**Kick-off: compact linear module for assembly cells**

Builders of small assembly cells keep asking us for a ready-made linear module: a carriage that a servo motor drives along a straight guide, bolted down as one unit. They now build these axes from loose parts and lose days aligning them. We expect to sell 1,500 a year of this size, without motor, coupling or sensors.

**What it must do**
- Working stroke of at least 280 mm.
- Carry 35 kg, centred over the carriage, on a level bed, at up to 700 mm/s.
- Push with 600 N at low speed, for pressing jobs.
- Return to a position within 0.02 mm.
- Run two shifts a day at four full cycles a minute, with greasing in place no more than once a month.

**What it must fit**
- Motor: 400 W servo, 60 mm square flange, 50 mm spigot, M5 screws on a 70 mm circle, shaft 14 mm by 30 mm. It gives 1.3 N m rated and turns at up to 5,000 rpm.
- Coupling: the buyer's clamp type, bores 14 and 10 mm.
- Bed: flat, with M6 threads in two rows 46 mm apart, at 100 mm pitch.
- Load: four M6 screws on a 46 mm square.
- Sensors: held by M3 screws and DIN 562 square nuts, adjustable along the stroke.

**Limits**
- At most 600 mm long without motor and 100 mm wide. The load's mounting face is at most 55 mm above the bed.
- At most 7.5 kg, so that one fitter can hold it in place.
- Indoors in a guarded cell, 10 to 40 °C, with light dust but no grinding grit.

**Cost and making**
Aim for a factory cost of 350 euros. We are a precision machine shop working in batches. We have no machine to grind or roll screw threads, and special tooling must pay for itself within two years.

**Design reasoning**

**What 1.3 N m has to do**

The motor is given, so I start there. A belt on a 20 mm pulley gets 1.3 / 0.010 = 130 N out of it, far from 600 N, and a gearbox would cost money and length. A sliding screw of 10 mm lead, at about 50 % efficiency, gives 2π × 1.3 × 0.5 / 0.010 = 408 N. A ball screw at 90 % gives 735 N. Its lead is boxed in from both sides: 5 mm needs 8,400 rpm for 700 mm/s, and 16 mm gives only 459 N. So the lead is 10 mm, and top speed is 4,200 rpm. I allow 41 N for drag in seals and bearings and rate the module at 694 N.

The screw is 15 mm across, with 3.175 mm balls on a 16 mm circle. Its groove root is about 12.8 mm, and the bearings stand about 456 mm apart. Taken as pinned at both ends, it whirls at about 7,400 rpm, so 4,200 is 57 % of that. The nut has 2.5 loaded turns with about 39 balls, which share 694 N at 18 N each along the axis. The screw has two starts, and this nut loads only one.

**Guide and nut in one block**

The usual layout is a base with two bought guide rails, four blocks and a bought nut. With small guides it fits into 100 mm. But it pays for two hardened rails on top of a base that must be ground to carry them, and 350 euros is tight for that. I let the base be the guide instead: a steel channel with one ball track ground into each wall, and a carriage between the walls that is also the ball nut.

The motor sets the height. Its flange reaches 30 mm below its shaft, so a screw axis 32 mm above the bed leaves 2 mm. The carriage's pads end at 46 mm.

Each track is a Gothic arch whose flanks touch a 6.35 mm ball at 45 degrees. One row a side therefore carries load down, up and sideways, and balls 0.004 mm over the measured tracks take out the play. Eleven balls a side lie on the straight, over 64.5 mm. The payload puts 350 / 22 = 16 N on each. Thrust at the pads acts 14 mm above the screw, and that 9.7 N m adds about 34 N to the end balls. So the worst ball takes some 50 N on top of its preload. Braking with 600 N a load whose centre stands 100 mm above the screw makes that about 230 N, which with preload presses the 45 degree flanks at about 2,000 MPa, against the 4,200 of ISO 76.

The balls return through bores 11 mm inboard, turned round by a cap at each end. Nut balls return through a bent tube under the carriage. With caps and wipers the carriage is 103.6 mm long.

**How long a rail**

Stroke, carriage and two 4 mm bumpers need 280 + 103.6 + 8 = 392 mm. I take 440 mm: four pairs of bed screws at 100 mm pitch, 70 mm from each end. That leaves 328.4 mm between bumpers, or 316 mm of usable stroke with 6.2 mm spare at each end. A buyer who uses only 280 mm has 24 mm at each end to brake in after a limit sensor trips. Load and carriage, 36 kg at 0.7 m/s, hold 8.8 J, which 600 N stops in 15 mm; the turning motor and screw add to that, so whether 24 mm is enough must be worked out. The 6.2 mm is not, so the full stroke needs a lower speed near its ends.

**Holding the screw without play**

Two 7001 angular contact bearings, back to back, take thrust both ways at the motor end. A lock nut clamps their inner rings through two collars against the screw's shoulder. A cover clamps the outer rings against a 2.5 mm lip, and stands 0.6 mm off its recess floor so that it lands on the rings. At the far end a 6200 bearing slides in its plate: if the screw warms 30 K more than the rail, it grows 440 × 11.5e-6 × 30 = 0.15 mm. Two 4 mm dowels at each end put both housings back on the nut's axis after a bearing change.

The bracket's flange lies 87 mm from the rail, so the motor shaft ends 7 mm short of the screw. Windows give access to the coupling and lock nut. Both housings are aluminium 6061. In steel they would add about 1.1 kg and take the module to about 7.7 kg.

**Making it without a thread grinder**

The rail's section is 1,258 mm². Milled from an 86 by 30.5 mm bar, more than half the steel would become chips, and we use 660 m a year. So I have the C45 section cold drawn, then saw and drill it, harden the tracks by induction, and grind foot, datum side and both tracks. The tracks and datum side are ground in one holding, which keeps them parallel.

For the screw I buy deep-hardened, ground shaft and turn the grooves in the hard steel, so no quench follows to bend them. The carriage is milled from 16MnCr5, carburised to 60 HRC and ground on tracks and raised pads; how to finish its nut groove is still to be settled. The housings are milled, with each bearing seat and its dowel holes bored in one set-up. At 3,000 caps and 6,000 small return guides a year, acetal moulds should pay, and the ball turns come out finished; the shape needs draft and even walls. Wipers, side seals and bumpers are moulded nitrile rubber. The tube clamp and wiper plates are laser cut, which needs no tooling. An extruded aluminium rail on one wall takes the sensors' square nuts. Balls, bearings, dowels, circlip, screws and grease nipple are bought.

**Keeping dust out and grease in**

Wipers press 0.4 mm lips on the rail's walls and tracks by 0.1 mm, and side seals roof the gaps over the loaded balls. The wipers end 12.5 mm above the bed, while the bed screws' heads end at 9.5 mm. A nipple in the motor-side cap feeds its ball turns and the nut. Four cycles a minute over 16 hours make 3,840 × 0.56 m = 2.2 km a day, or about 47 km a month. I plan to grease every 100 km.

**Order of assembly**

Balls go into the return tube, and the tube on to the carriage. The nut groove is filled and the screw wound in, and both slide into the rail. The far cap goes on with its wiper and plate, the guide balls are fed in, and the near cap closes the circuits, again with wiper and plate; nipple and side seals follow. Then come the dowels and the first collar, the bracket with bearings and cover, the second collar and lock nut, the end plate with its bearing and circlip, and last the sensor rail.

**Check against the brief**

- Stroke 280 mm: met, 316 mm.
- 700 mm/s: met by calculation, at 4,200 rpm, below both the motor's limit and whirling; the ball return at that speed is to be tested.
- 600 N: met by calculation, 694 N; seal drag is to be measured.
- 35 kg: met by calculation, about 2,000 of 4,200 MPa on the worst guide ball with the load's centre 100 mm above the screw.
- Return within 0.02 mm: to be tested, and at risk: a screw 5 K warmer than the rail shifts the far position 396 × 11.5e-6 × 5 = 0.023 mm. Its warming must be worked out; a linear scale may be needed.
- Two shifts with monthly greasing: the nipple is in place; wear and the 100 km interval are to be tested.
- Light dust, 10 to 40 °C: to be tested.
- Motor, coupling, bed, load and sensors: met, with a 50 mm seat and M5 on 70 mm; a 10 mm end, 17 mm long; bed holes 46 by 100 mm; M6 on 46 mm; a 5.8 mm nut slot. The sensors' flag isn't in the model yet.
- Length 600 mm: met, 539 mm. Width 100 mm: met, 90.6 mm over the sensor rail. Load face 55 mm: met, 46 mm.
- Mass 7.5 kg: met, about 6.6 kg, of which the rail is 4.3 kg.
- 350 euros, and tooling paid back in two years: not costed, which must be done before release. The shared rail, drawn section, moulded caps and hard-turned screw serve it.

Some weak spots stay open. The bumpers cannot absorb a full load at full speed, so limit sensors are compulsory and stronger bumpers must be worked out. A ball screw does not hold itself, so upright use needs a braked motor. The housings stand 60 and 64 mm high, above the pads, so a load plate longer than about 110 mm can strike them at the ends of travel. We must ask buyers for their plate's length, as a riser to clear both housings, over 18 mm high, would break the 55 mm limit. The screw lies open outside the carriage; the housings have holes for a dust cover, itself not yet drawn. If the carriage leaves rail or screw without a keeper, its balls fall out; that keeper has yet to be designed. Hard turning leaves fine ridges that must be polished off, so ball circle, lead and finish have to be measured on the first screws.

design.py (build123d, millimetres) builds the pieces and their assembly, and ends with product, the parts list, where each made piece names the folder of its shop programs. Its other words: bodies: what moves as one, the first standing still; joins: how the copies of a body hold; joints: a tree, each at 0 in the pose drawn; stops: copies that meet at the end of a range; couples: gears, screws, belts and cables; order: each copy with the way it comes from, and how far; show: about six seconds of the product at work; stands: false if it is held, hung or bolted down; mounted: what a wall, door or bench holds; carries: the load of its use; yearly: how many are made in a year; spec: the ratings, loads, sizes and flows of such a product; lead: screwed in along its way.

FILE: design.py
import math

from build123d import *


# The axis runs along y; the rail starts at y = 0, the motor side is -y.
AXIS = 32  # screw above the rail's foot
PITCH = {2.5: 0.45, 3: 0.5, 4: 0.7, 5: 0.8, 6: 1}  # ISO coarse threads
CLEAR = {2.5: 2.9, 3: 3.4, 4: 4.5, 5: 5.5, 6: 6.6}
BREAK, LEAD_IN = 0.3, 0.5  # chamfers of edges and tapped holes, and of bearing seats
COS_30 = math.cos(math.radians(30))
UP, DOWN, FORE, AFT, LEFT = (0, 0, 1), (0, 0, -1), (0, -1, 0), (0, 1, 0), (-1, 0, 0)


def four_holes(circle, angle, y):
    """Places on a circle about the screw, at that angle above and below the horizontal."""
    x, z = circle / 2 * math.cos(math.radians(angle)), circle / 2 * math.sin(math.radians(angle))
    return [(i * x, y, AXIS + j * z) for i in (-1, 1) for j in (-1, 1)]


# Rail
RAIL_L, RAIL_W, RAIL_H = 440, 86, 30.5
WALL_OUT, WALL_TOP, WALL_IN = 42, 36, 31  # from the middle
FOOT_H, SHOULDER_H = 11, 26.5
FLOOR, FLOOR_W, FLOOR_EDGE = 9, 28, 13
RELIEF_W, RELIEF_H = 30, 0.5  # under the foot
BED_ROWS, BED_PITCH, BED_N, BED_CBORE, BED_SEAT = 46, 100, 4, 11, 3.5  # ISO 4762 M6 heads, also on a washer, pass under the wipers
BED_HOLES = [(s * BED_ROWS / 2, RAIL_L / 2 + (i - (BED_N - 1) / 2) * BED_PITCH) for i in range(BED_N) for s in (-1, 1)]
TIES = [(s * 37.5, z) for s in (-1, 1) for z in (6, 20.5)]  # M5 screws of the motor bracket
END_TIES = [(s * 36.5, z) for s in (-1, 1) for z in (7, 17)]  # M4 screws of the end plate
TIE_DEPTH = 12.5
DOWELS = [(s * 27, 7) for s in (-1, 1)]  # in each end; they put the bearings on the nut's axis
DOWEL_D, DOWEL_L, DOWEL_IN = 4, 12, 7  # ISO 8734, captive between two blind holes
DOWEL_TIGHT, DOWEL_SLIP, DOWEL_ROOM = 3.98, 4.02, 6  # reamed: in the rail, in a housing, and how deep there

# Guide: one four-point ball track a side
CONFORM = 0.52  # radius of a Gothic arch's flanks, in ball diameters
GUIDE_BALL, GUIDE_ROW, GUIDE_STEP = 6.35, 11, 6.45  # the balls touch all four flanks
TRACK_X, TRACK_Z = 30.25, 24
TURN_R, RETURN_D = 5.5, 6.8
TURN_X, RETURN_X = TRACK_X - TURN_R, TRACK_X - 2 * TURN_R
GUIDE_R, GUIDE_H, GUIDE_GRIP = 4, 8.8, 0.06  # return guide, tight in the cap
EASE_D, EASE_END, EASE_L = 6.9, 6.3, 4  # the carriage's tracks flare at each end, so a ball takes up its load gently

# Ball screw 15 x 10, right hand, two starts
SCREW_D, LEAD, STARTS = 15, 10, 2
NUT_BALL, NUT_N, BALL_CIRCLE = 3.175, 58, 16
INPUT_D, INPUT_Y = 10, -50  # plain h7 end for a clamp coupling
JOURNAL_D, THREAD_PITCH, THREAD_Y, NECK_Y, NECK_D, NECK_W = 12, 1, -33, -23.5, 10.5, 2
TAIL_D, TAIL_L, UNDERCUT_W, UNDERCUT, CENTRE_D = 10, 12, 1.5, 0.25, 3
CLIP_D, CLIP_W = 9.6, 1.1  # DIN 471 groove

# Carriage, about its own middle
CARRIAGE_Y, STROKE = 99.5, 316
BODY_L, BODY_W, BODY_LOW, DECK, PAD_TOP = 74, 59, 15, 45, 46
BODY_CHAMFER, PAD_IN, PAD_CHAMFER = 3, 10, 0.5
WAIST, WAIST_FROM, WAIST_TO = 0.4, 29, 41  # sets off the datum edge under the pads
NOTCH_W, NOTCH_IN, NOTCH_Z, NOTCH_R, FLOOR_FILLET = 16.5, 8.5, 42.5, 3.5, 0.5
PAD_PITCH, PAD_DEPTH, FLAG_DEPTH = 46, 9, 4
PAD_HOLES = [(i * PAD_PITCH / 2, j * PAD_PITCH / 2, PAD_TOP) for i in (-1, 1) for j in (-1, 1)]
FLAG_HOLES = [(s * PAD_PITCH / 2, 0, NOTCH_Z) for s in (-1, 1)]
NUT_BORE, NUT_L, NUT_RELIEF, NUT_TURNS = 17, 36, 20, 2.5
BAY_W, BAY_L, BAY_Z, BAY_R = 35, 36, 19.5, 6  # recess for the return tube
TUBE_D, TUBE_WALL, TUBE_R, TUBE_Z, TUBE_SEAT = 5, 0.6, 7.5, 13, 5.05
LEG_X, EXIT_Y, LEG_LEAD = BALL_CIRCLE / 2, NUT_TURNS * LEAD / 2, 0.35  # the legs stand where the helix meets the tongues
LEG_Y = EXIT_Y + LEG_LEAD
LEGS = [(s * LEG_X, s * LEG_Y) for s in (-1, 1)]
MOUTH_D, FUNNEL_D = 4.6, 4  # 60 degree lead-ins, into the tube and back into the nut's groove
SCARF_R, TONGUE_R, TONGUE_Y, TONGUE_W, TONGUE_DROP = 7.65, 6.75, 13.35, 1.1, 3.1  # a tongue on each leg dips into the screw's groove
TONGUES = [(s * (LEG_X - (TUBE_D - TUBE_WALL) / 2), s * TONGUE_Y, AXIS) for s in (-1, 1)]
CLAMP_T, CLAMP_W, CLAMP_GAP, CLAMP_PITCH, CLAMP_DEPTH, CLAMP_GRIP = 0.8, 8, 7, 30, 6.5, 0.3
CLAMP_AT = Location((0, 0, BAY_Z), (0, 0, -math.degrees(math.atan2(LEG_X, LEG_Y))))
CLAMP_HOLES = [tuple((CLAMP_AT * Pos(s * CLAMP_PITCH / 2, 0)).position) for s in (-1, 1)]

# End caps and wipers, from the carriage's end face toward -y
CAP_T, CAP_WALL, CAP_FLOOR, CAP_STEP, CAP_BORE, DRAFT = 12.5, 2, 2.5, 18, 16, 0.6
CAP_SCREWS = [(s * x, z) for s in (-1, 1) for x, z in ((21, AXIS), (14.5, 19))]
CAP_DEPTH, BOSS_D, PORT_DEPTH = 6.5, 6.6, 9.5
SCOOP_D, SCOOP_FROM, SCOOP_TO = 5.9, 3.5, 10  # lip that lifts the balls off the track
PEGS, PEG_HOLE, PEG_D, PEG_L = [(s * 25, 40) for s in (-1, 1)], 3, 2.9, 2.5  # line the cap's turns up with the carriage
PRY_X, PRY_W, PRY_DEPTH = -3.5, 5.5, 0.8  # notch in the seam, to lever the cap off
PORT, PORT_D, PORT_BOSS = (17, 40), 4, 7.6
NIPPLE_AF, NIPPLE_H = 6, 1.5  # lower than the screw heads, which are the stop behind the bumper
NIPPLE_L = 10
DUCT_W, DUCT_FINE, DUCT_DEPTH, DUCT_R, DUCT_X = 1.6, 0.6, 1, 12.5, 16.5  # grease channel
WIPER_T, PLATE_T = 1.5, 1
WIPER_SEAT, WIPER_GAP, WIPER_LOW = 1.3, 1.2, 12.5  # the cap's bosses set the squeeze; body and plate stand clear of rail, screw and bed screws
LIP_T, LIP_PRESS, SCREW_PRESS = 0.4, 0.1, 0.02
LIP_ROOT, LIP_ROOT_GAP = 0.9, 0.4
SEAL_X, SEAL_Z, SEAL_H, SEAL_EDGE = 36.5, 31, 3, 0.8  # side seals over the rail's tops
SEAL_ROOT, SEAL_ROOT_L, SEAL_GRIP, SEAL_LIP = 27, 68, 0.25, 35.3
CARRIAGE_L = BODY_L + 2 * (CAP_T + WIPER_SEAT + PLATE_T)

# Housings
HOUSING_W, HOUSING_LOW, HOUSING_H, REBATE, REBATE_Z, HOOD_PITCH, HOOD_DEPTH = 83, 1.5, 60, 1, 47, 75, 6
BRACKET_L, BRACKET_H, FLANGE_T, BACK_T, HUB_T, FRAME_Z = 87, 64, 13, 14, 22.5, 51.5
WINDOW_W, TROUGH_W, TROUGH_Z, SIDE_R = 58, 56, 17, 4.5
WINDOW_R = 2.2  # the cutter rounds the window's sharp corners
PILOT_D, PILOT_DEPTH, THROAT_D, KEY_D = 50, 3.5, 46, 5  # takes the spigot of a 60 mm frame servo
SERVO_HOLES = four_holes(70, 45, -BRACKET_L)  # M5, servo 60
SMALL_HOLES = four_holes(60, 30, -BRACKET_L)  # M4, for adapter plates
SERVO_DEPTH, SMALL_DEPTH = 11, 8
END_T, END_CBORE, END_SEAT = 10, 7.5, 5.5
FIXED_D, FIXED_W, LIP_D = 28, 8, 24  # two bearings 7001
FREE_D, FREE_W = 30, 9  # bearing 6200
COVER_D, COVER_T, COVER_CIRCLE, COVER_SINK, COVER_TAP = 45, 4, 36, 6.9, 9.5  # its screws take 0.7 N m
COVER_RECESS = COVER_T + 0.6  # the cover lands on the outer rings, even the narrowest pair
SUNK_HEAD = 6.72  # ISO 10642 M3
COVER_HOLES = four_holes(COVER_CIRCLE, 45, -COVER_RECESS)
COLLAR_D, COLLAR_HUB, COLLAR_T, COLLAR_STEP, COLLAR_BORE = 23, 17, 4, 1, 12.1
LOCK_D, LOCK_AF, LOCK_T, LOCK_SET, LOCK_TURN = 22, 19, 8, 4.5, -80
LOCK_HOLE = (LOCK_D / 8**0.5, LOCK_D / 8**0.5, LOCK_SET)  # set screw, in a corner
LOCK_Y = -2 * (COLLAR_T + FIXED_W)
BUMPER_D, BUMPER_H = 8, 4
STEM_D, STEM_L, STEM_HOLE = 5.5, 5, 5
FAR_BUMPER = (-17.5, 40.5)
NEAR_BUMPER = (-25.5, 40.5)

# Sensor rail: a lipped slot for DIN 562 M3 square nuts, which slide over the heads of its own screws
SENSOR_Z, SENSOR_H, SENSOR_W, SENSOR_WALL, SENSOR_MOUTH, SENSOR_L = 18.5, 7.8, 5.6, 1, 3.4, 438
SENSOR_PITCH, SENSOR_KEY, SENSOR_DEPTH = 200, 5, 5
SENSOR_HOLES = [RAIL_L / 2 + i * SENSOR_PITCH for i in (-1, 0, 1)]

ON_FLOOR = (Align.CENTER, Align.CENTER, Align.MIN)


def mirrored(half):
    return half + [(-x, z) for x, z in reversed(half)]


def at_y(places, y):
    return [(x, y, z) for x, z in places]


def holes(places, along, d, depth):
    with Locations(*[Plane(p, z_dir=along) for p in places]):
        Cylinder(d / 2, depth, align=ON_FLOOR, mode=Mode.SUBTRACT)


def tapers(places, along, d, end, depth):
    with Locations(*[Plane(p, z_dir=along) for p in places]):
        Cone(d / 2, end / 2, depth, align=ON_FLOOR, mode=Mode.SUBTRACT)


def chamfered(places, along, d, depth, size=BREAK):
    holes(places, along, d, depth)
    tapers(places, along, d + 2 * size, d, size)


def tapped(places, along, m, depth):
    chamfered(places, along, m, depth)
    holes(places, along, m - PITCH[m], depth + 3 * PITCH[m])


def flank(ball, play=0):
    """A flank's radius, and how far its centre lies past the ball's, both ways."""
    return CONFORM * ball + play, (CONFORM - 0.5) * ball / 2**0.5


def arches(ball, play=0):
    """Two facing Gothic arches, whose four flanks touch the ball at 45 degrees."""
    radius, shift = flank(ball, play)
    with BuildSketch() as section:
        Circle(ball)
        for centre in GridLocations(2 * shift, 2 * shift, 2, 2).locations:
            with Locations(centre):
                Circle(radius, mode=Mode.INTERSECT)
    return section.sketch


def tracks(stock=0):
    return [Pos(s * TRACK_X, TRACK_Z) * arches(GUIDE_BALL, -stock) for s in (-1, 1)]


def groove_turn(play=0):
    """One turn of the ball groove about z, starting on +x."""
    with BuildPart() as turn:
        with BuildLine():
            helix = Helix(LEAD, LEAD, BALL_CIRCLE / 2)
        with BuildSketch(Plane(helix @ 0, x_dir=(1, 0, 0), z_dir=helix % 0)):
            add(arches(NUT_BALL, play))
        sweep(is_frenet=True)
    return turn.part


def channel():
    with BuildSketch() as inside:
        Polygon(*mirrored([(FLOOR_W / 2, FLOOR), (WALL_IN, FLOOR_EDGE), (WALL_IN, DECK)]), align=None)
        fillet(inside.vertices().group_by(Axis.Y)[1], 2)
    return inside.sketch


def rail_section(stock=0):
    with BuildSketch() as section:
        Polygon(*mirrored([(RELIEF_W / 2 - 1, RELIEF_H), (RELIEF_W / 2, 0), (RAIL_W / 2 - 0.5, 0), (RAIL_W / 2, 0.5), (RAIL_W / 2, FOOT_H),
                           (WALL_OUT, FOOT_H + 1), (WALL_OUT, SHOULDER_H), (WALL_TOP, RAIL_H), (WALL_IN + 0.5, RAIL_H), (WALL_IN - 1, RAIL_H - 1.5)]), align=None)
        add([channel(), *tracks(stock)], mode=Mode.SUBTRACT)
    return section.sketch


def make_rail():
    with BuildPart() as rail:
        with BuildSketch(Plane.XZ):
            add(rail_section())
        extrude(amount=-RAIL_L)
        holes([(x, y, 0) for x, y in BED_HOLES], UP, CLEAR[6], FLOOR)
        holes([(x, y, BED_SEAT) for x, y in BED_HOLES], UP, BED_CBORE, FLOOR)
        tapped(at_y(TIES, 0), AFT, 5, TIE_DEPTH)
        tapped(at_y(END_TIES, RAIL_L), FORE, 4, TIE_DEPTH)
        for y, floor, inward in ((0, DOWEL_IN, AFT), (RAIL_L, RAIL_L - DOWEL_IN, FORE)):
            chamfered(at_y(DOWELS, y), inward, DOWEL_TIGHT, DOWEL_IN)
            tapers(at_y(DOWELS, floor), inward, DOWEL_TIGHT, 0, 0.3 * DOWEL_TIGHT)  # the drill's point
        tapped([(WALL_OUT, y, SENSOR_Z) for y in SENSOR_HOLES], LEFT, 2.5, SENSOR_DEPTH)
    return rail.part


def screw_profile():
    """(radius, z) from the input end to the tail, with a centre hole at each end."""
    a, j, n, s, t, end, clip = INPUT_D / 2, JOURNAL_D / 2, NECK_D / 2, SCREW_D / 2, TAIL_D / 2, RAIL_L + TAIL_L, RAIL_L + FREE_W
    centre = CENTRE_D / 2 / math.tan(math.radians(30))
    return [(0, INPUT_Y + centre), (CENTRE_D / 2, INPUT_Y), (a - 0.5, INPUT_Y), (a, INPUT_Y + 0.5), (a, THREAD_Y), (j, THREAD_Y + j - a),
            (j, NECK_Y), (n, NECK_Y), (n, NECK_Y + NECK_W), (j - LEAD_IN, NECK_Y + NECK_W), (j, NECK_Y + NECK_W + LEAD_IN),
            (j, -UNDERCUT_W), (j - UNDERCUT, -UNDERCUT_W), (j - UNDERCUT, 0), (s, 0), (s, RAIL_L), (t - UNDERCUT, RAIL_L), (t - UNDERCUT, RAIL_L + UNDERCUT_W), (t, RAIL_L + UNDERCUT_W),
            (t, clip), (CLIP_D / 2, clip), (CLIP_D / 2, clip + CLIP_W), (t, clip + CLIP_W), (t, end - 0.5), (t - 0.5, end), (CENTRE_D / 2, end), (0, end - centre)]


def make_ball_screw():
    with BuildPart() as screw:
        with BuildSketch(Plane.XZ):
            Polygon(*screw_profile(), align=None)
        revolve(axis=Axis.Z)
        with Locations(*[(0, 0, i * LEAD / STARTS) for i in range(-STARTS - 1, RAIL_L * STARTS // LEAD + 1)]):
            add(groove_turn(), mode=Mode.SUBTRACT)
    return screw.part


def on_axis(y, turn=0):
    """Lays a round piece's z along +y on the screw's axis."""
    return Location((0, y, AXIS), (-90, 0, turn))


def recess(width, length, radius):
    """A pocket that opens toward +z, its floor rounded for the quench."""
    with BuildPart() as pocket:
        with BuildSketch():
            RectangleRounded(width, length, radius)
        extrude(amount=BAY_Z - BODY_LOW)
        fillet(pocket.edges().group_by(Axis.Z)[0], FLOOR_FILLET)
    return pocket.part


def seal_root(grow=0):
    with BuildPart() as root:
        with BuildSketch(Plane.YZ.offset(SEAL_ROOT)), Locations((0, SEAL_Z + SEAL_H / 2)):
            SlotOverall(SEAL_ROOT_L + 2 * grow, SEAL_H + 2 * grow)
        extrude(amount=BODY_W / 2 - SEAL_ROOT)
        fillet(root.faces().sort_by(Axis.X)[0].edges(), FLOOR_FILLET)
    return root.part


def make_carriage():
    half = BODY_W / 2
    with BuildPart() as carriage:
        with BuildSketch(Plane.XZ):
            Polygon(*mirrored([(half - BODY_CHAMFER, BODY_LOW), (half, BODY_LOW + BODY_CHAMFER), (half, PAD_TOP - PAD_CHAMFER),
                               (half - PAD_CHAMFER, PAD_TOP), (PAD_IN, PAD_TOP), (PAD_IN, DECK)]), align=None)
            with Locations((-half, WAIST_FROM), (half, WAIST_FROM)):
                Rectangle(2 * WAIST, WAIST_TO - WAIST_FROM, align=(Align.CENTER, Align.MIN), mode=Mode.SUBTRACT)
            add(tracks(), mode=Mode.SUBTRACT)
            with Locations((0, AXIS)):
                Circle(NUT_BORE / 2, mode=Mode.SUBTRACT)
        extrude(amount=BODY_L / 2, both=True)
        for s, inward in ((-1, AFT), (1, FORE)):
            end = s * BODY_L / 2
            holes([(0, end, AXIS)], inward, NUT_RELIEF, (BODY_L - NUT_L) / 2)
            chamfered([(x, end, TRACK_Z) for x in (-RETURN_X, RETURN_X)], inward, RETURN_D, BODY_L / 2)
            tapers([(x, end, TRACK_Z) for x in (-TRACK_X, TRACK_X)], inward, EASE_D, EASE_END, EASE_L)
            holes(at_y(PEGS, end), inward, PEG_HOLE, PEG_L + 0.5)
            tapped(at_y(CAP_SCREWS, end), inward, 3, CAP_DEPTH)
        with Locations(*[on_axis(EXIT_Y + i * LEAD) for i in range(-4, 1)]):
            add(groove_turn(), mode=Mode.SUBTRACT)
        with PolarLocations(0, 2):
            add(seal_root(), mode=Mode.SUBTRACT)
        with Locations((0, 0, NOTCH_Z)), GridLocations(2 * NOTCH_IN + half, 0, 2, 1):
            add(recess(half, NOTCH_W, NOTCH_R), mode=Mode.SUBTRACT)
        with Locations(Plane((0, 0, BAY_Z), x_dir=(1, 0, 0), z_dir=DOWN)):
            add(recess(BAY_W, BAY_L, BAY_R), mode=Mode.SUBTRACT)
        chamfered([(*leg, BAY_Z) for leg in LEGS], UP, TUBE_SEAT, AXIS - BAY_Z)
        tapers([(*leg, AXIS) for leg in LEGS], UP, FUNNEL_D, 0, FUNNEL_D * COS_30)
        tapped(CLAMP_HOLES, UP, 3, CLAMP_DEPTH)
        tapped(PAD_HOLES, DOWN, 6, PAD_DEPTH)
        tapped(FLAG_HOLES, DOWN, 2.5, FLAG_DEPTH)
    return carriage.part


TUBE_PATH = [(LEG_X, LEG_Y, AXIS), (LEG_X, LEG_Y, TUBE_Z), (-LEG_X, -LEG_Y, TUBE_Z), (-LEG_X, -LEG_Y, AXIS)]


def make_return_tube():
    with BuildPart() as tube:
        with BuildLine():
            FilletPolyline(*TUBE_PATH, radius=TUBE_R)
        with BuildSketch(Plane(TUBE_PATH[0])):
            Circle(TUBE_D / 2)
            Circle(TUBE_D / 2 - TUBE_WALL, mode=Mode.SUBTRACT)
        sweep()
        tapers([(*leg, AXIS) for leg in LEGS], DOWN, MOUTH_D, 0, MOUTH_D * COS_30)
        holes(TONGUES, DOWN, 2, TONGUE_DROP)  # blunts their tips
        for s, outward in ((-1, FORE), (1, AFT)):  # the legs clear the screw's crest on both sides of the tongue
            holes([(0, 0, AXIS)], outward, 2 * SCARF_R, TONGUE_Y - TONGUE_W / 2)
            holes([(0, 0, AXIS)], outward, 2 * TONGUE_R, NUT_L / 2)
            holes([(0, s * (TONGUE_Y + TONGUE_W / 2), AXIS)], outward, 2 * SCARF_R, TUBE_D)
    return tube.part


CLAMP_H = BAY_Z - TUBE_Z + TUBE_D / 2 - CLAMP_GRIP  # the strap presses the legs home


def make_tube_clamp():
    x, t, reach = CLAMP_GAP / 2, CLAMP_T, (CLAMP_PITCH + CLAMP_W) / 2
    with BuildPart() as clamp:
        with BuildSketch(Plane.XZ) as hat:
            Polygon(*mirrored([(x + t, -CLAMP_H - t), (x + t, -t), (reach, -t), (reach, 0), (x, 0), (x, -CLAMP_H)]), align=None)
            for row, radius in ((-CLAMP_H - t, 2 * t), (-CLAMP_H, t), (-t, t), (0, 2 * t)):
                fillet([v for v in hat.vertices() if abs(v.Y - row) < 0.01 and min(abs(abs(v.X) - x), abs(abs(v.X) - x - t)) < 0.01], radius)
        extrude(amount=CLAMP_W / 2, both=True)
        with BuildSketch():
            SlotCenterToCenter(CLAMP_PITCH, CLAMP_W)
            with GridLocations(CLAMP_PITCH, 0, 2, 1):
                Circle(CLEAR[3] / 2, mode=Mode.SUBTRACT)
        extrude(amount=-2 * CLAMP_H, mode=Mode.INTERSECT)
    return clamp.part


def ball_turn(grow=0):
    """The room in which the balls turn round the return guide, about its own axis z."""
    with BuildPart() as turn:
        with BuildSketch(Plane.XZ):
            with Locations((TURN_R, 0)):
                Circle(RETURN_D / 2 + grow)
            Rectangle(TURN_R, RETURN_D + 2 * grow, align=(Align.MIN, Align.CENTER))
            Rectangle(GUIDE_R - GUIDE_GRIP / 2, GUIDE_H - GUIDE_GRIP, align=(Align.MIN, Align.CENTER))
            split(bisect_by=Plane.YZ)
        revolve(axis=Axis.Z, revolution_arc=-180)
    return turn.part


TURNS = [(s * TURN_X, 0, TRACK_Z) for s in (-1, 1)]


def grease_duct():
    """From the port, round under the screw, to the far ball turn; fine branches meter the near turn and the nut."""
    x, z = DUCT_R * COS_30, AXIS - DUCT_R / 2
    with BuildPart() as duct:
        with BuildSketch(Plane.XZ):
            with BuildLine():
                Line(PORT, (DUCT_R, AXIS))
                ThreePointArc((DUCT_R, AXIS), (0, AXIS - DUCT_R), (-x, z))
                Line((-x, z), (-DUCT_X, TRACK_Z))
            trace(line_width=DUCT_W)
            with BuildLine():
                Line((x, z), (DUCT_X, TRACK_Z))
                Line((0, AXIS - DUCT_R), (0, AXIS - NUT_BORE / 2))
            trace(line_width=DUCT_FINE)
            with Locations((DUCT_R, AXIS), (-x, z)):
                Circle(DUCT_W / 2)
        extrude(amount=DUCT_DEPTH)
    return duct.part


def make_end_cap():
    half, step = BODY_W / 2, CAP_STEP - BODY_LOW
    with BuildSketch() as outline:
        Polygon(*mirrored([(CAP_STEP, BODY_LOW), (CAP_STEP + step, CAP_STEP), (half, CAP_STEP), (half, DECK)]), align=None)
    with BuildPart() as hollow:
        with BuildSketch(Plane.XZ.offset(CAP_T)):
            offset(outline.sketch, -CAP_WALL, kind=Kind.INTERSECTION)
        extrude(amount=CAP_FLOOR - CAP_T, taper=DRAFT)
        with Locations(*TURNS):
            add(ball_turn(CAP_WALL), mode=Mode.SUBTRACT)
        for places, d in (([*CAP_SCREWS, NEAR_BUMPER], BOSS_D), ([PORT], PORT_BOSS)):  # each bumper strikes over a boss
            with Locations(*[Plane(p, z_dir=FORE) for p in at_y(places, 0)]):
                Cone(d / 2 + 0.15, d / 2, CAP_T, align=ON_FLOOR, mode=Mode.SUBTRACT)
    with BuildPart() as cap:
        with BuildSketch(Plane.XZ):
            add(outline.sketch)
        extrude(amount=CAP_T, taper=DRAFT)
        with Locations(*[Plane((s * TRACK_X, -SCOOP_FROM, TRACK_Z), z_dir=FORE) for s in (-1, 1)]):
            Cone(SCOOP_D / 2, SCOOP_D / 2 - 0.1, SCOOP_TO - SCOOP_FROM, align=ON_FLOOR)
        with Locations(*[Plane(p, z_dir=AFT) for p in at_y(PEGS, 0)]):
            Cone(PEG_D / 2, PEG_D / 2 - 0.03, PEG_L, align=ON_FLOOR)
        with Locations((PRY_X, 0, DECK)):
            Box(PRY_W, 2 * PRY_DEPTH, 2 * PRY_DEPTH, mode=Mode.SUBTRACT)
        add([hollow.part, grease_duct()], mode=Mode.SUBTRACT)
        with Locations(*[Plane(p, z_dir=FORE) for p in at_y(CAP_SCREWS, -CAP_T)]):
            Cylinder(BOSS_D / 2, WIPER_SEAT, align=ON_FLOOR)
        tapers(at_y([NEAR_BUMPER], -CAP_FLOOR), FORE, CLEAR[3], CLEAR[3] + 0.3, CAP_T - CAP_FLOOR)
        with Locations(*TURNS):
            add(ball_turn(), mode=Mode.SUBTRACT)
        holes([(0, 0, AXIS)], FORE, CAP_BORE, CAP_T)
        tapers(at_y(CAP_SCREWS, 0), FORE, CLEAR[3] - 0.2, CLEAR[3] + 0.1, CAP_T + WIPER_SEAT)
        holes(at_y([PORT], 0), FORE, PORT_D - PITCH[PORT_D], CAP_T)
        holes(at_y([PORT], -CAP_T), AFT, PORT_D, PORT_DEPTH)
    return cap.part


def make_return_guide():
    with BuildPart() as guide:
        with BuildSketch(Plane.XZ):
            Rectangle(GUIDE_R, GUIDE_H, align=(Align.MIN, Align.CENTER))
            with Locations((TURN_R, 0)):
                Circle(RETURN_D / 2, mode=Mode.SUBTRACT)
        revolve(axis=Axis.Z, revolution_arc=-180)
    return guide.part


def wiper_outline(gap, screw_holes):
    """Follows the rail's walls and tracks at that gap."""
    with BuildSketch() as outline:
        offset(channel(), -gap)
        with Locations((0, WIPER_LOW)):
            Rectangle(RAIL_W, SEAL_Z - WIPER_LOW, align=(Align.CENTER, Align.MIN), mode=Mode.INTERSECT)
        with Locations((0, SEAL_Z)):
            Rectangle(BODY_W, DECK - SEAL_Z, align=(Align.CENTER, Align.MIN))
        with Locations((-TRACK_X, TRACK_Z), (TRACK_X, TRACK_Z)):
            Circle(GUIDE_BALL / 2 - gap)
        fillet(outline.vertices().group_by(Axis.Y)[-1], 0.8)
        for places, d in ((CAP_SCREWS, screw_holes), ([PORT], PORT_D + 0.2)):
            with Locations(*places):
                Circle(d / 2, mode=Mode.SUBTRACT)
    return outline.sketch


WIPER_Y = BODY_L / 2 + CAP_T + WIPER_SEAT - WIPER_T  # its inner face, from the carriage's middle


def make_wiper():
    with BuildPart() as screw:  # the lip's hole has the screw's form, with a lobe in each groove
        Cylinder(SCREW_D / 2 - SCREW_PRESS, WIPER_T, align=ON_FLOOR)
        with Locations(*[(0, 0, -(WIPER_Y + EXIT_Y) % LEAD - i * LEAD / STARTS) for i in range(1, 6)]):
            add(groove_turn(SCREW_PRESS), mode=Mode.SUBTRACT)
    with BuildPart() as wiper:
        add(wiper_outline(WIPER_GAP, BOSS_D + 0.2))
        extrude(amount=WIPER_T)
        holes([(0, AXIS, 0)], UP, SCREW_D + 2 * WIPER_GAP, WIPER_T)
        for gap, thickness in ((LIP_ROOT_GAP, LIP_ROOT), (-LIP_PRESS, LIP_T)):
            with BuildSketch(Plane.XY.offset(WIPER_T / 2)):
                add(wiper_outline(gap, BOSS_D + 0.2))
            extrude(amount=thickness / 2, both=True)
        with Locations((0, AXIS, 0)):
            add(screw.part, mode=Mode.SUBTRACT)
    return wiper.part


def make_wiper_plate():
    with BuildPart() as plate:
        add(wiper_outline(WIPER_GAP, CLEAR[3]))
        extrude(amount=PLATE_T)
        holes([(0, AXIS, 0)], UP, SCREW_D + 2 * WIPER_GAP, PLATE_T)
    return plate.part


def make_side_seal():
    """Roofs the slot over the loaded balls; its root is pressed into a slot in the carriage's flank."""
    half, low = BODY_W / 2, RAIL_H - LIP_PRESS
    with BuildPart() as seal:
        with BuildSketch(Plane.XZ):
            Polygon((half, SEAL_Z), (SEAL_LIP - LIP_T, SEAL_Z), (SEAL_LIP, low), (SEAL_LIP + LIP_T, low), (SEAL_LIP + LIP_T, SEAL_Z),
                    (SEAL_X, SEAL_Z), (SEAL_X, SEAL_Z + SEAL_EDGE), (half, SEAL_Z + SEAL_H), align=None)
        extrude(amount=CARRIAGE_L / 2, both=True)
        with Locations(*[(WALL_IN, s * (WIPER_Y + WIPER_T / 2), low) for s in (-1, 1)]):  # the lip turns in to meet the wipers'
            Box(SEAL_LIP + LIP_T - WALL_IN, LIP_T, SEAL_Z - low, align=(Align.MIN, Align.CENTER, Align.MIN))
        add(seal_root(SEAL_GRIP))
    return seal.part


HOUSING = mirrored([(HOUSING_W / 2, HOUSING_LOW), (HOUSING_W / 2, REBATE_Z), (HOUSING_W / 2 - REBATE, REBATE_Z), (HOUSING_W / 2 - REBATE, HOUSING_H)])


def hood_holes(y):
    """M3 holes on a housing's top, for the optional dust cover."""
    return [(s * HOOD_PITCH / 2, y, HOUSING_H) for s in (-1, 1)]


def make_motor_bracket():
    inner = FLANGE_T - BRACKET_L
    with BuildPart() as bracket:
        with BuildSketch(Plane.XZ):
            Polygon(*HOUSING, align=None)
        extrude(amount=BACK_T)
        with Locations((0, -BRACKET_L, HOUSING_LOW)):
            Box(HOUSING_W, BRACKET_L - BACK_T, BRACKET_H - HOUSING_LOW, align=(Align.CENTER, Align.MIN, Align.MIN))
        for s in (-1, 1):  # the sides are cut back, open below, to reach the screws
            with BuildSketch(Plane.YZ.offset(s * TROUGH_W / 2)) as side, Locations((inner, FRAME_Z)):
                Rectangle(-inner - BACK_T, FRAME_Z, align=(Align.MIN, Align.MAX))
                for corner, radius in zip(side.vertices().group_by(Axis.Y)[-1].sort_by(Axis.X), (SIDE_R, WINDOW_R)):
                    fillet(side.vertices().sort_by_distance(corner)[0], radius)
            extrude(amount=s * HOUSING_W / 2, mode=Mode.SUBTRACT)
        with BuildSketch(Plane.YZ), Locations((inner, FRAME_Z)):  # side windows
            RectangleRounded(-inner - HUB_T, FRAME_Z - TROUGH_Z, SIDE_R, align=(Align.MIN, Align.MAX))
        extrude(amount=HOUSING_W / 2, both=True, mode=Mode.SUBTRACT)
        with BuildSketch(Plane.XY.offset(BRACKET_H)), Locations((0, inner)):  # top window
            RectangleRounded(WINDOW_W, -inner - HUB_T, WINDOW_R, align=(Align.CENTER, Align.MIN))
        extrude(amount=FRAME_Z - SIDE_R - BRACKET_H, mode=Mode.SUBTRACT)
        chamfer(bracket.faces().sort_by(Axis.Z)[-1].edges(), BREAK)
        face = [(0, -BRACKET_L, AXIS)]
        chamfered(face, AFT, PILOT_D, PILOT_DEPTH, LEAD_IN)
        holes(face, AFT, THROAT_D, BRACKET_L - HUB_T)
        tapped(SERVO_HOLES, AFT, 5, SERVO_DEPTH)
        tapped(SMALL_HOLES, AFT, 4, SMALL_DEPTH)
        holes(at_y(TIES, -BRACKET_L), AFT, KEY_D, FLANGE_T)
        holes(at_y(TIES, 0), FORE, CLEAR[5], BACK_T)
        chamfered(at_y(DOWELS, 0), FORE, DOWEL_SLIP, DOWEL_ROOM)
        for d, depth in ((COVER_D + 0.5, COVER_RECESS), (LIP_D, HUB_T)):
            holes([(0, 0, AXIS)], FORE, d, depth)
        chamfered([(0, -COVER_RECESS, AXIS)], FORE, FIXED_D, COVER_T + 2 * FIXED_W - COVER_RECESS, LEAD_IN)
        tapped(COVER_HOLES, FORE, 3, COVER_TAP)
        tapped(hood_holes(-BACK_T / 2), DOWN, 3, HOOD_DEPTH)
        holes(at_y([NEAR_BUMPER], 0), FORE, STEM_HOLE, STEM_L + 1)
    return bracket.part


def make_end_plate():
    with BuildPart() as plate:
        with BuildSketch(Plane.XZ):
            Polygon(*HOUSING, align=None)
        extrude(amount=-END_T)
        chamfered([(0, END_T, AXIS)], FORE, FREE_D, END_T, LEAD_IN)
        chamfered(at_y(DOWELS, 0), AFT, DOWEL_SLIP, DOWEL_ROOM)
        holes(at_y(END_TIES, 0), AFT, CLEAR[4], END_T)
        holes(at_y(END_TIES, END_SEAT), AFT, END_CBORE, END_T)
        holes(at_y([FAR_BUMPER], 0), AFT, STEM_HOLE, STEM_L + 1)
        tapped(hood_holes(END_T / 2), DOWN, 3, HOOD_DEPTH)
    return plate.part


def make_bearing_cover():
    with BuildPart() as cover:
        Cylinder(COVER_D / 2, COVER_T, align=ON_FLOOR)
        Hole(LIP_D / 2)
        with Locations((0, 0, COVER_T)), PolarLocations(COVER_CIRCLE / 2, 4, 45):
            CounterSinkHole(CLEAR[3] / 2, COVER_SINK / 2, counter_sink_angle=90)
    return cover.part


def make_collar():
    """Its hub bears on the inner ring, its rim shields the bearing."""
    with BuildPart() as collar:
        Cylinder(COLLAR_HUB / 2, COLLAR_T, align=ON_FLOOR)
        with Locations((0, 0, COLLAR_STEP)):
            Cylinder(COLLAR_D / 2, COLLAR_T - COLLAR_STEP, align=ON_FLOOR)
        Hole(COLLAR_BORE / 2)
    return collar.part


def make_lock_nut():
    with BuildPart() as nut:
        with BuildSketch(Plane.XY.offset(1)):
            Rectangle(LOCK_AF, LOCK_AF)
            Circle(LOCK_D / 2, mode=Mode.INTERSECT)
        extrude(amount=LOCK_T - 1)
        Cylinder(COLLAR_HUB / 2, 1, align=ON_FLOOR)
        Hole(JOURNAL_D / 2)
        holes([LOCK_HOLE], (-1, -1, 0), 3, LOCK_D / 2)
    return nut.part


def make_bumper():
    with BuildPart() as bumper:
        Cylinder(BUMPER_D / 2, BUMPER_H, align=ON_FLOOR)
        Cylinder(STEM_D / 2, STEM_L, align=(Align.CENTER, Align.CENTER, Align.MAX))
        fillet(bumper.edges().sort_by(Axis.Z)[-1], 1)
        chamfer(bumper.edges().sort_by(Axis.Z)[0], 0.6)
    return bumper.part


def sensor_section():
    with BuildSketch() as section:
        RectangleRounded(SENSOR_W, SENSOR_H, 0.5, align=(Align.MIN, Align.CENTER))
        with Locations((SENSOR_W / 2, 0)):
            Rectangle(SENSOR_W - 2 * SENSOR_WALL, SENSOR_H - 2 * SENSOR_WALL, mode=Mode.SUBTRACT)
            Rectangle(SENSOR_W, SENSOR_MOUTH, align=(Align.MIN, Align.CENTER), mode=Mode.SUBTRACT)
    return section.sketch


def make_sensor_rail():
    with BuildPart() as rail:
        with BuildSketch(Plane.XZ.offset(-RAIL_L / 2)):
            add(sensor_section())
        extrude(amount=SENSOR_L / 2, both=True)
        places = [(SENSOR_W, y, 0) for y in SENSOR_HOLES]
        holes(places, LEFT, SENSOR_KEY, 2 * SENSOR_WALL)
        holes(places, LEFT, CLEAR[2.5], SENSOR_W)
    return rail.part


# Bought parts
def make_bearing(bore, outside, width):
    mean, ball = (bore + outside) / 4, (outside - bore) / 4
    with BuildPart() as inner:
        with BuildSketch(Plane.XZ):
            with Locations((bore / 2, 0)):
                Rectangle(0.6 * ball, width, align=Align.MIN)
            with Locations((mean, width / 2)):
                Circle(ball / 2)
        revolve(axis=Axis.Z)
    with BuildPart() as outer:
        with BuildSketch(Plane.XZ):
            with Locations((outside / 2, 0)):
                Rectangle(1.35 * ball, width, align=(Align.MAX, Align.MIN))
            with Locations((mean, width / 2)):
                Circle(ball / 2 + 0.03, mode=Mode.SUBTRACT)
            with Locations((mean, 0), (mean, width)):
                Rectangle(ball, 0.8, mode=Mode.SUBTRACT)
        revolve(axis=Axis.Z)
        chamfer(outer.edges().filter_by(GeomType.CIRCLE).group_by(SortBy.RADIUS)[-1], BREAK)
    return inner.part, outer.part


def make_ball(d):
    with BuildPart() as ball:
        Sphere(d / 2)
    return ball.part


def make_dowel():
    with BuildPart() as dowel:
        Cylinder(DOWEL_D / 2, DOWEL_L, align=ON_FLOOR)
        chamfer(dowel.edges().filter_by(GeomType.CIRCLE), BREAK)
    return dowel.part


def make_screw(m, length, head, height, kind="cap"):
    """The shank points to -z; a set screw or a countersunk one has its top at z = 0."""
    top = height if kind in ("cap", "button") else 0
    shape = {"cap": [(head / 2, 0), (head / 2, top - 0.4), (head / 2 - 0.4, top)], "button": [(head / 2, 0), (head / 2, 0.3), (0.38 * head, 0.7 * top), (head / 5, top)],
             "sunk": [(head / 2, 0)], "set": []}[kind]
    with BuildPart() as screw:
        with BuildSketch(Plane.XZ):
            Polygon((0, -length), (0.38 * m, -length), (m / 2, 0.12 * m - length), (m / 2, top - height), *shape, (0, top), align=None)
        revolve(axis=Axis.Z)
        with BuildSketch(Plane.XY.offset(top)):
            RegularPolygon({"cap": 0.4, "set": 0.25}.get(kind, 0.3) * m, 6, major_radius=False)
        extrude(amount=-0.45 * m, mode=Mode.SUBTRACT)
    return screw.part


def make_grease_nipple():
    with BuildPart() as nipple:
        with BuildSketch():
            RegularPolygon(NIPPLE_AF / 2, 6, major_radius=False)
        extrude(amount=NIPPLE_H)
        Cylinder(PORT_D / 2, NIPPLE_L, align=(Align.CENTER, Align.CENTER, Align.MAX))
        with Locations((0, 0, NIPPLE_H)):
            CounterSinkHole(0.75, 2, counter_sink_angle=120)
    return nipple.part


def make_circlip():
    with BuildPart() as clip:
        with BuildSketch():
            with Locations((0, 0.35)):
                Circle(CLIP_D / 2 + 1.45)
            with Locations((0, -5.5)):
                RectangleRounded(8.4, 4.5, 1)
            Circle(CLIP_D / 2, mode=Mode.SUBTRACT)
            Rectangle(2.4, CLIP_D, align=(Align.CENTER, Align.MAX), mode=Mode.SUBTRACT)
            with Locations((-2.7, -6), (2.7, -6)):
                Circle(0.75, mode=Mode.SUBTRACT)
        extrude(amount=1)
    return clip.part


def guide_circuit(side):
    """Ball centres: along the track, round one cap, back through the bore, round the other."""
    straight = [(u, (i - (GUIDE_ROW - 1) / 2) * GUIDE_STEP) for u in (-TURN_R, TURN_R) for i in range(GUIDE_ROW)]
    angle = 2 * math.asin(GUIDE_STEP / 2 / TURN_R)
    turning = [(TURN_R * math.sin(a), end * (BODY_L / 2 + TURN_R * math.cos(a))) for end in (-1, 1) for a in (-angle, 0, angle)]
    return [Vector(side * TURN_X + u, CARRIAGE_Y + y, TRACK_Z) for u, y in straight + turning]

# The nut's circuit: 2.5 loaded turns, then down one leg of the tube and up the other
LEAD_OUT = AXIS - LEG_LEAD * math.pi * BALL_CIRCLE / LEAD
LOADED = on_axis(CARRIAGE_Y - EXIT_Y, 180) * Helix(LEAD, NUT_TURNS * LEAD, BALL_CIRCLE / 2)
RETURN = Pos(0, CARRIAGE_Y, 0) * FilletPolyline((LEG_X, EXIT_Y, AXIS), (LEG_X, LEG_Y, LEAD_OUT), *TUBE_PATH[1:3], (-LEG_X, -LEG_Y, LEAD_OUT), (-LEG_X, -EXIT_Y, AXIS), radius=TUBE_R)
SPACING = (LOADED.length + RETURN.length) / NUT_N
LOADED_AT = [d / LOADED.length for i in range(NUT_N) if (d := (i + 0.5) * SPACING) < LOADED.length]
RETURN_AT = [((i + 0.5) * SPACING - LOADED.length) / RETURN.length for i in range(len(LOADED_AT), NUT_N)]
GUIDE_BALLS = guide_circuit(-1) + guide_circuit(1)

if __name__ == "__main__":
    carriage = Pos(0, CARRIAGE_Y, 0)
    ends = [carriage * Rot(0, 0, a) * Pos(0, -BODY_L / 2, 0) for a in (0, 180)]
    fore, aft = Rot(90, 0, 0), Rot(-90, 0, 0)  # z of a piece toward -y, toward +y
    outer = -CAP_T - WIPER_SEAT - PLATE_T
    lock = on_axis(LOCK_Y, LOCK_TURN) * Rot(180, 0, 0)
    fixed = [on_axis(-COVER_T - i * FIXED_W) for i in (1, 2)]
    cap, guide, wiper, plate, collar, bumper = make_end_cap(), make_return_guide(), make_wiper(), make_wiper_plate(), make_collar(), make_bumper()
    guide_ball, nut_ball, seal, dowel = make_ball(GUIDE_BALL), make_ball(NUT_BALL), make_side_seal(), make_dowel()
    fixed_in, fixed_out = make_bearing(JOURNAL_D, FIXED_D, FIXED_W)
    free_in, free_out = make_bearing(TAIL_D, FREE_D, FREE_W)
    assembly = Compound(children=[
        Location() * make_rail(),  # Rail-1
        Location() * make_motor_bracket(),  # Motor bracket-1
        Pos(0, RAIL_L, 0) * make_end_plate(),  # End plate-1
        *[Pos(p) * way * dowel for y, way in ((DOWEL_IN, fore), (RAIL_L - DOWEL_IN, aft)) for p in at_y(DOWELS, y)],  # Dowel
        Pos(WALL_OUT, 0, SENSOR_Z) * make_sensor_rail(),  # Sensor rail-1
        on_axis(-COVER_T) * make_bearing_cover(),  # Bearing cover-1
        Pos(NEAR_BUMPER[0], 0, NEAR_BUMPER[1]) * aft * bumper,  # Bumper-1
        Pos(FAR_BUMPER[0], RAIL_L, FAR_BUMPER[1]) * fore * bumper,  # Bumper-2
        on_axis(0, -360 * ((CARRIAGE_Y + EXIT_Y) % LEAD) / LEAD) * make_ball_screw(),  # Ball screw-1
        on_axis(-COLLAR_T) * collar,  # Collar-1
        on_axis(LOCK_Y + COLLAR_T) * Rot(180, 0, 0) * collar,  # Collar-2
        lock * Rot(0, 0, -45) * make_lock_nut(),  # Lock nut-1
        lock * Pos(JOURNAL_D / 2 + 5, 0, LOCK_SET) * Rot(0, 90, 0) * make_screw(3, 5, 3, 0, "set"),  # Set screw-1
        *[p * fixed_in for p in fixed],  # Fixed bearing inner ring
        *[p * fixed_out for p in fixed],  # Fixed bearing outer ring
        on_axis(RAIL_L) * free_in,  # Free bearing inner ring-1
        on_axis(RAIL_L) * free_out,  # Free bearing outer ring-1
        on_axis(RAIL_L + FREE_W) * make_circlip(),  # Circlip-1
        carriage * make_carriage(),  # Carriage-1
        carriage * make_return_tube(),  # Return tube-1
        carriage * CLAMP_AT * make_tube_clamp(),  # Tube clamp-1
        *[e * cap for e in ends],  # End cap
        *[e * Pos(p) * guide for e in ends for p in TURNS],  # Return guide
        *[e * Pos(0, outer + PLATE_T + WIPER_T, 0) * fore * wiper for e in ends],  # Wiper
        # Both plates face the motor, so the far one covers the plug and gives its bumper a whole face
        *[carriage * Pos(0, y, 0) * fore * plate for y in (PLATE_T - CARRIAGE_L / 2, CARRIAGE_L / 2)],  # Wiper plate
        *[carriage * Rot(0, 0, a) * seal for a in (0, 180)],  # Side seal
        ends[0] * Pos(PORT[0], outer, PORT[1]) * fore * make_grease_nipple(),  # Grease nipple-1
        ends[1] * Pos(PORT[0], -CAP_T, PORT[1]) * fore * make_screw(4, 8, 4, 0, "set"),  # Grease plug-1
        *[Pos(p) * guide_ball for p in GUIDE_BALLS],  # Guide ball
        *[Pos(p) * nut_ball for p in [LOADED @ t for t in LOADED_AT] + [RETURN @ t for t in RETURN_AT]],  # Nut ball
        *[e * Pos(p) * fore * make_screw(3, 20, 5.7, 1.65, "button") for e in ends for p in at_y(CAP_SCREWS, outer)],  # Cap screw
        *[carriage * Pos(x, y, z - CLAMP_T) * Rot(180, 0, 0) * make_screw(3, 6, 5.7, 1.65, "button") for x, y, z in CLAMP_HOLES],  # Clamp screw
        *[Pos(p) * fore * make_screw(5, 25, 8.5, 5) for p in at_y(TIES, -BACK_T)],  # Bracket screw
        *[Pos(p) * aft * make_screw(4, 16, 7, 4) for p in at_y(END_TIES, RAIL_L + END_SEAT)],  # End plate screw
        *[Pos(x, (SUNK_HEAD - COVER_SINK) / 2, z) * aft * make_screw(3, 12, SUNK_HEAD, (SUNK_HEAD - 3) / 2, "sunk") for x, y, z in COVER_HOLES],  # Cover screw
        *[Pos(WALL_OUT + SENSOR_WALL, y, SENSOR_Z) * Rot(0, 90, 0) * make_screw(2.5, 5, 4.7, 1.4, "button") for y in SENSOR_HOLES],  # Sensor rail screw
    ])


def copies(name, last, first=1):
    return [f"{name}-{i}" for i in range(first, last + 1)]


def put(what, way, travel):
    return {"put": [what] if isinstance(what, str) else what, "from": way, "travel": travel}


def made(folder, material, finish, **more):
    return {"folder": folder, "material": material, "finish": finish, **more}


def out_of_tube(t, steps=16):
    """A ball's way through the tube to the nearer mouth."""
    points = [RETURN @ (t + ((0.97 if t > 0.5 else 0.03) - t) * i / steps) for i in range(steps + 1)] if 0.03 < t < 0.97 else []
    return [tuple(b - a) for a, b in zip(points, points[1:])] + [(0, 0, 15)]


def end_cap_steps(end, way, far, *more):
    """The cap is filled aside with greased balls and its guides, then goes on its pegs as one."""
    inward = (0, -way[1], 0)
    balls = [i + 1 for i, p in sorted(enumerate(GUIDE_BALLS), key=lambda b: -abs(b[1].Y - CARRIAGE_Y)) if (p.Y - CARRIAGE_Y) * way[1] > BODY_L / 2]
    return [{"group": f"cap {end}", "steps": [{"put": [f"End cap-{end}"]}, *[put(f"Guide ball-{i}", inward, 15) for i in balls], put(copies("Return guide", 2 * end, 2 * end - 1), inward, 15), *more]},
            put(f"@cap {end}", way, far), put(f"Wiper-{end}", way, far), put(f"Wiper plate-{end}", way, far), put(copies("Cap screw", 4 * end, 4 * end - 3), way, 25)]


TRAVEL = [BUMPER_H + CARRIAGE_L / 2 - CARRIAGE_Y, RAIL_L - BUMPER_H - CARRIAGE_L / 2 - CARRIAGE_Y]  # from bumper to bumper
HOME = (sum(TRAVEL) - STROKE) / 2  # the working stroke lies midway between the bumpers
FIXED = {"bought": "angular contact bearing 7001, 12 x 28 x 8, matched pair back to back, greased", "material": "bearing steel 100Cr6", "finish": "ground steel"}
FREE = {**FIXED, "bought": "deep groove ball bearing 6200-2Z, 10 x 30 x 9, shielded"}
product = {
    "name": "Ball screw linear module, 86 mm steel U-rail, 316 mm stroke",
    "yearly": 1500,
    "pieces": {
        "Rail": made("rail", "steel C45", "blackened steel"),
        "Motor bracket": made("motor_bracket", "aluminium 6061-T6", "black anodised"),
        "End plate": made("end_plate", "aluminium 6061-T6", "aluminium"),
        "Sensor rail": made("sensor_rail", "aluminium 6063-T6", "black anodised"),
        "Bearing cover": made("bearing_cover", "free-cutting steel 11SMnPb30", "blackened steel"),
        "Bumper": made("bumper", "rubber NBR", "black rubber"),
        "Ball screw": made("ball_screw", "hardened shaft steel", "bright steel", threads=[{"male": True, "d": JOURNAL_D, "pitch": THREAD_PITCH, "from": [0, 0, THREAD_Y], "to": [0, 0, NECK_Y]}]),
        "Collar": made("collar", "steel C45", "blackened steel"),
        "Lock nut": made("lock_nut", "steel C45", "blackened steel", threads=[{"male": False, "d": JOURNAL_D, "pitch": THREAD_PITCH, "from": [0, 0, 0], "to": [0, 0, LOCK_T]}]),
        "Carriage": made("carriage", "case-hardening steel 16MnCr5", "blackened steel"),
        "Return tube": made("return_tube", "stainless steel 304", "stainless steel"),
        "Tube clamp": made("tube_clamp", "stainless steel 304", "stainless steel", flexible=True),
        "End cap": made("end_cap", "acetal (POM)", "black plastic"),
        "Return guide": made("return_guide", "acetal (POM)", "black plastic"),
        "Wiper": made("wiper", "rubber NBR", "black rubber"),
        "Side seal": made("side_seal", "rubber NBR", "black rubber"),
        "Wiper plate": made("wiper_plate", "steel DC01", "blackened steel"),
        "Fixed bearing inner ring": {**FIXED, "grams": 9},
        "Fixed bearing outer ring": {**FIXED, "grams": 12},
        "Free bearing inner ring": {**FREE, "grams": 14},
        "Free bearing outer ring": {**FREE, "grams": 18},
        "Circlip": {"bought": "shaft circlip DIN 471 10 x 1, groove 9.6 x 1.1", "material": "spring steel", "finish": "blackened spring steel", "grams": 0.4},
        "Set screw": {"bought": "brass-padded locking screw M3 x 5", "material": "steel", "finish": "blackened steel", "grams": 0.2,
                      "threads": [{"male": True, "d": 3, "pitch": 0.5, "from": [0, 0, 0], "to": [0, 0, -5]}]},
        "Grease nipple": {"bought": "funnel grease nipple for guide blocks, M4 x 10, flat head", "material": "steel", "finish": "blackened steel", "grams": 1,
                          "threads": [{"male": True, "d": PORT_D, "pitch": 0.7, "from": [0, 0, 0], "to": [0, 0, -NIPPLE_L]}]},
        "Grease plug": {"bought": "ISO4026 M4x8"},
        "Dowel": {"bought": "hardened dowel pin 4 m6 x 12, steel, ISO 8734", "material": "hardened steel, 60 HRC", "finish": "ground steel", "grams": 1.2},
        "Guide ball": {"bought": f"BALL {GUIDE_BALL}", "grade": "ISO 3290 G10, in gauges 0.002 apart; one gauge a carriage, 0.004 over the measured tracks for preload"},
        "Nut ball": {"bought": f"BALL {NUT_BALL}", "grade": "ISO 3290 G10, in gauges 0.002 apart; one gauge a nut, 0.002 over the measured grooves for preload"},
        **{name: {"bought": size, "finish": "blackened steel"} for name, size in (
            ("Cap screw", "ISO7380 M3x20"), ("Clamp screw", "ISO7380 M3x6"), ("Bracket screw", "ISO4762 M5x25"),
            ("End plate screw", "ISO4762 M4x16"), ("Cover screw", "ISO10642 M3x12"))},
        "Sensor rail screw": {"bought": "ISO7380 M2.5x5"},
    },
    "bodies": {
        "frame": ["Rail-1"],
        "screw": ["Ball screw-1", "Lock nut-1", "Set screw-1", "Circlip-1", "Free bearing inner ring-1", *copies("Collar", 2), *copies("Fixed bearing inner ring", 2)],
        "carriage": ["Carriage-1", "Return tube-1", "Tube clamp-1", "Grease nipple-1", "Grease plug-1", *copies("End cap", 2), *copies("Return guide", 4), *copies("Wiper", 2),
                     *copies("Wiper plate", 2), *copies("Side seal", 2), *copies("Cap screw", 8), *copies("Clamp screw", 2), *copies("Guide ball", len(GUIDE_BALLS)), *copies("Nut ball", NUT_N)],
    },
    # The cap, clamp and cover screws are also set with thread locker
    "joins": [["Bumper-1", "Motor bracket-1", "press"], ["Bumper-2", "End plate-1", "press"], ["Circlip-1", "Ball screw-1", "snap"],
              *[[c, "Rail-1", "press"] for c in copies("Dowel", 4)], *[[c, "Carriage-1", "press"] for c in copies("Side seal", 2)],
              *[[c, f"End cap-{i // 2 + 1}", "press"] for i, c in enumerate(copies("Return guide", 4))]],
    "joints": [
        {"name": "drive", "type": "hinge", "on": "frame", "moves": "screw", "at": [0, 0, AXIS], "axis": FORE, "range": [t * 360 / LEAD for t in TRAVEL]},
        {"name": "travel", "type": "slide", "on": "frame", "moves": "carriage", "at": [0, CARRIAGE_Y, TRACK_Z], "axis": AFT, "range": TRAVEL},
    ],
    "couples": [{"follows": "travel", "drive": "drive", "ratio": LEAD / 360, "starts": STARTS, "between": ["Nut ball-20", "Ball screw-1"]}],
    # The range ends where the bumpers are touched; squeezed hard, they let the cap screws' heads land
    "stops": [{"joint": "travel", "at": TRAVEL[0], "between": ["Wiper plate-1", "Bumper-1"]}, {"joint": "travel", "at": TRAVEL[1], "between": ["Wiper plate-2", "Bumper-2"]}],
    "order": [
        {"put": ["Rail-1"]},
        {"group": "tube", "steps": [{"put": ["Return tube-1"]}, *[
            {"put": [f"Nut ball-{len(LOADED_AT) + i + 1}"], "path": out_of_tube(t)} for i, t in sorted(enumerate(RETURN_AT), key=lambda b: abs(b[1] - 0.5))]]},
        {"group": "nut", "steps": [
            {"put": ["Carriage-1"]}, put("@tube", DOWN, 25), put("Tube clamp-1", DOWN, 15), put(copies("Clamp screw", 2), DOWN, 15),
            *[{"put": [f"Nut ball-{i + 1}"], "path": [(-(p := LOADED @ t).X, 0, AXIS - p.Z), (0, -BODY_L, 0)]} for i, t in enumerate(LOADED_AT)],
            {**put("Ball screw-1", AFT, 200), "lead": LEAD, "at": [0, 0, AXIS]}]},
        put("@nut", FORE, 470),
        *end_cap_steps(2, AFT, 340, put("Grease plug-1", AFT, 15)),
        *[put(f"Guide ball-{i + 1}", FORE, 160) for i, p in sorted(enumerate(GUIDE_BALLS), key=lambda b: -b[1].Y) if abs(p.Y - CARRIAGE_Y) <= BODY_L / 2],
        *end_cap_steps(1, FORE, 130),
        put("Grease nipple-1", FORE, 15), put("Side seal-1", (1, 0, 0), 20), put("Side seal-2", LEFT, 20),
        put(copies("Dowel", 2), FORE, 15), put(copies("Dowel", 4, 3), AFT, 15), put("Collar-1", FORE, 60),
        {"group": "bracket", "steps": [
            {"put": ["Motor bracket-1"]}, *[put([f"Fixed bearing outer ring-{i}", f"Fixed bearing inner ring-{i}"], AFT, 30) for i in (2, 1)],
            put("Bearing cover-1", AFT, 15), put(copies("Cover screw", 4), AFT, 15), put("Bumper-1", AFT, 15)]},
        put("@bracket", FORE, 70),
        *[{"put": [f"Bracket screw-{i + 1}"], "path": [(0, -27, 0), (x, 0, 0)]} for i, (x, z) in enumerate(TIES)],
        put("Collar-2", FORE, 75), put("Lock nut-1", FORE, 75),
        put("Set screw-1", (math.cos(math.radians(LOCK_TURN)), 0, -math.sin(math.radians(LOCK_TURN))), 35),
        {"group": "end", "steps": [{"put": ["End plate-1"]}, put("Bumper-2", FORE, 15)]},
        put("@end", AFT, 25), put(["Free bearing outer ring-1", "Free bearing inner ring-1"], AFT, 20), put("Circlip-1", AFT, 10), put(copies("End plate screw", 4), AFT, 25),
        put("Sensor rail-1", (1, 0, 0), 10), put(copies("Sensor rail screw", 3), (1, 0, 0), 15),
    ],
    "show": [{"move": {"drive": (HOME + STROKE) * 360 / LEAD}, "seconds": 2.5}, {"move": {"drive": HOME * 360 / LEAD}, "seconds": 2.5}, {"move": {"drive": 0}, "seconds": 1}],
    "stands": False,
    "mounted": ["Rail-1"],
    "carries": [{"on": ["Carriage-1"], "newtons": 400}],
    "spec": {"size": [None, BRACKET_L + RAIL_L + TAIL_L, BRACKET_H], "mates": [["Motor bracket-1", "servo 60 input"], ["Motor bracket-1", "PCD 70"], ["Carriage-1", "M6"], ["Carriage-1", "holes 46"]],
             "work": [{"drive": "drive", "by": "motor", "out": "travel", "travel": STROKE, "newtons": 694, "rated": 1300}],
             "loads": [{"on": "Carriage-1", "newtons": 694, "way": AFT, "at": [0, CARRIAGE_Y, PAD_TOP]}]},
}
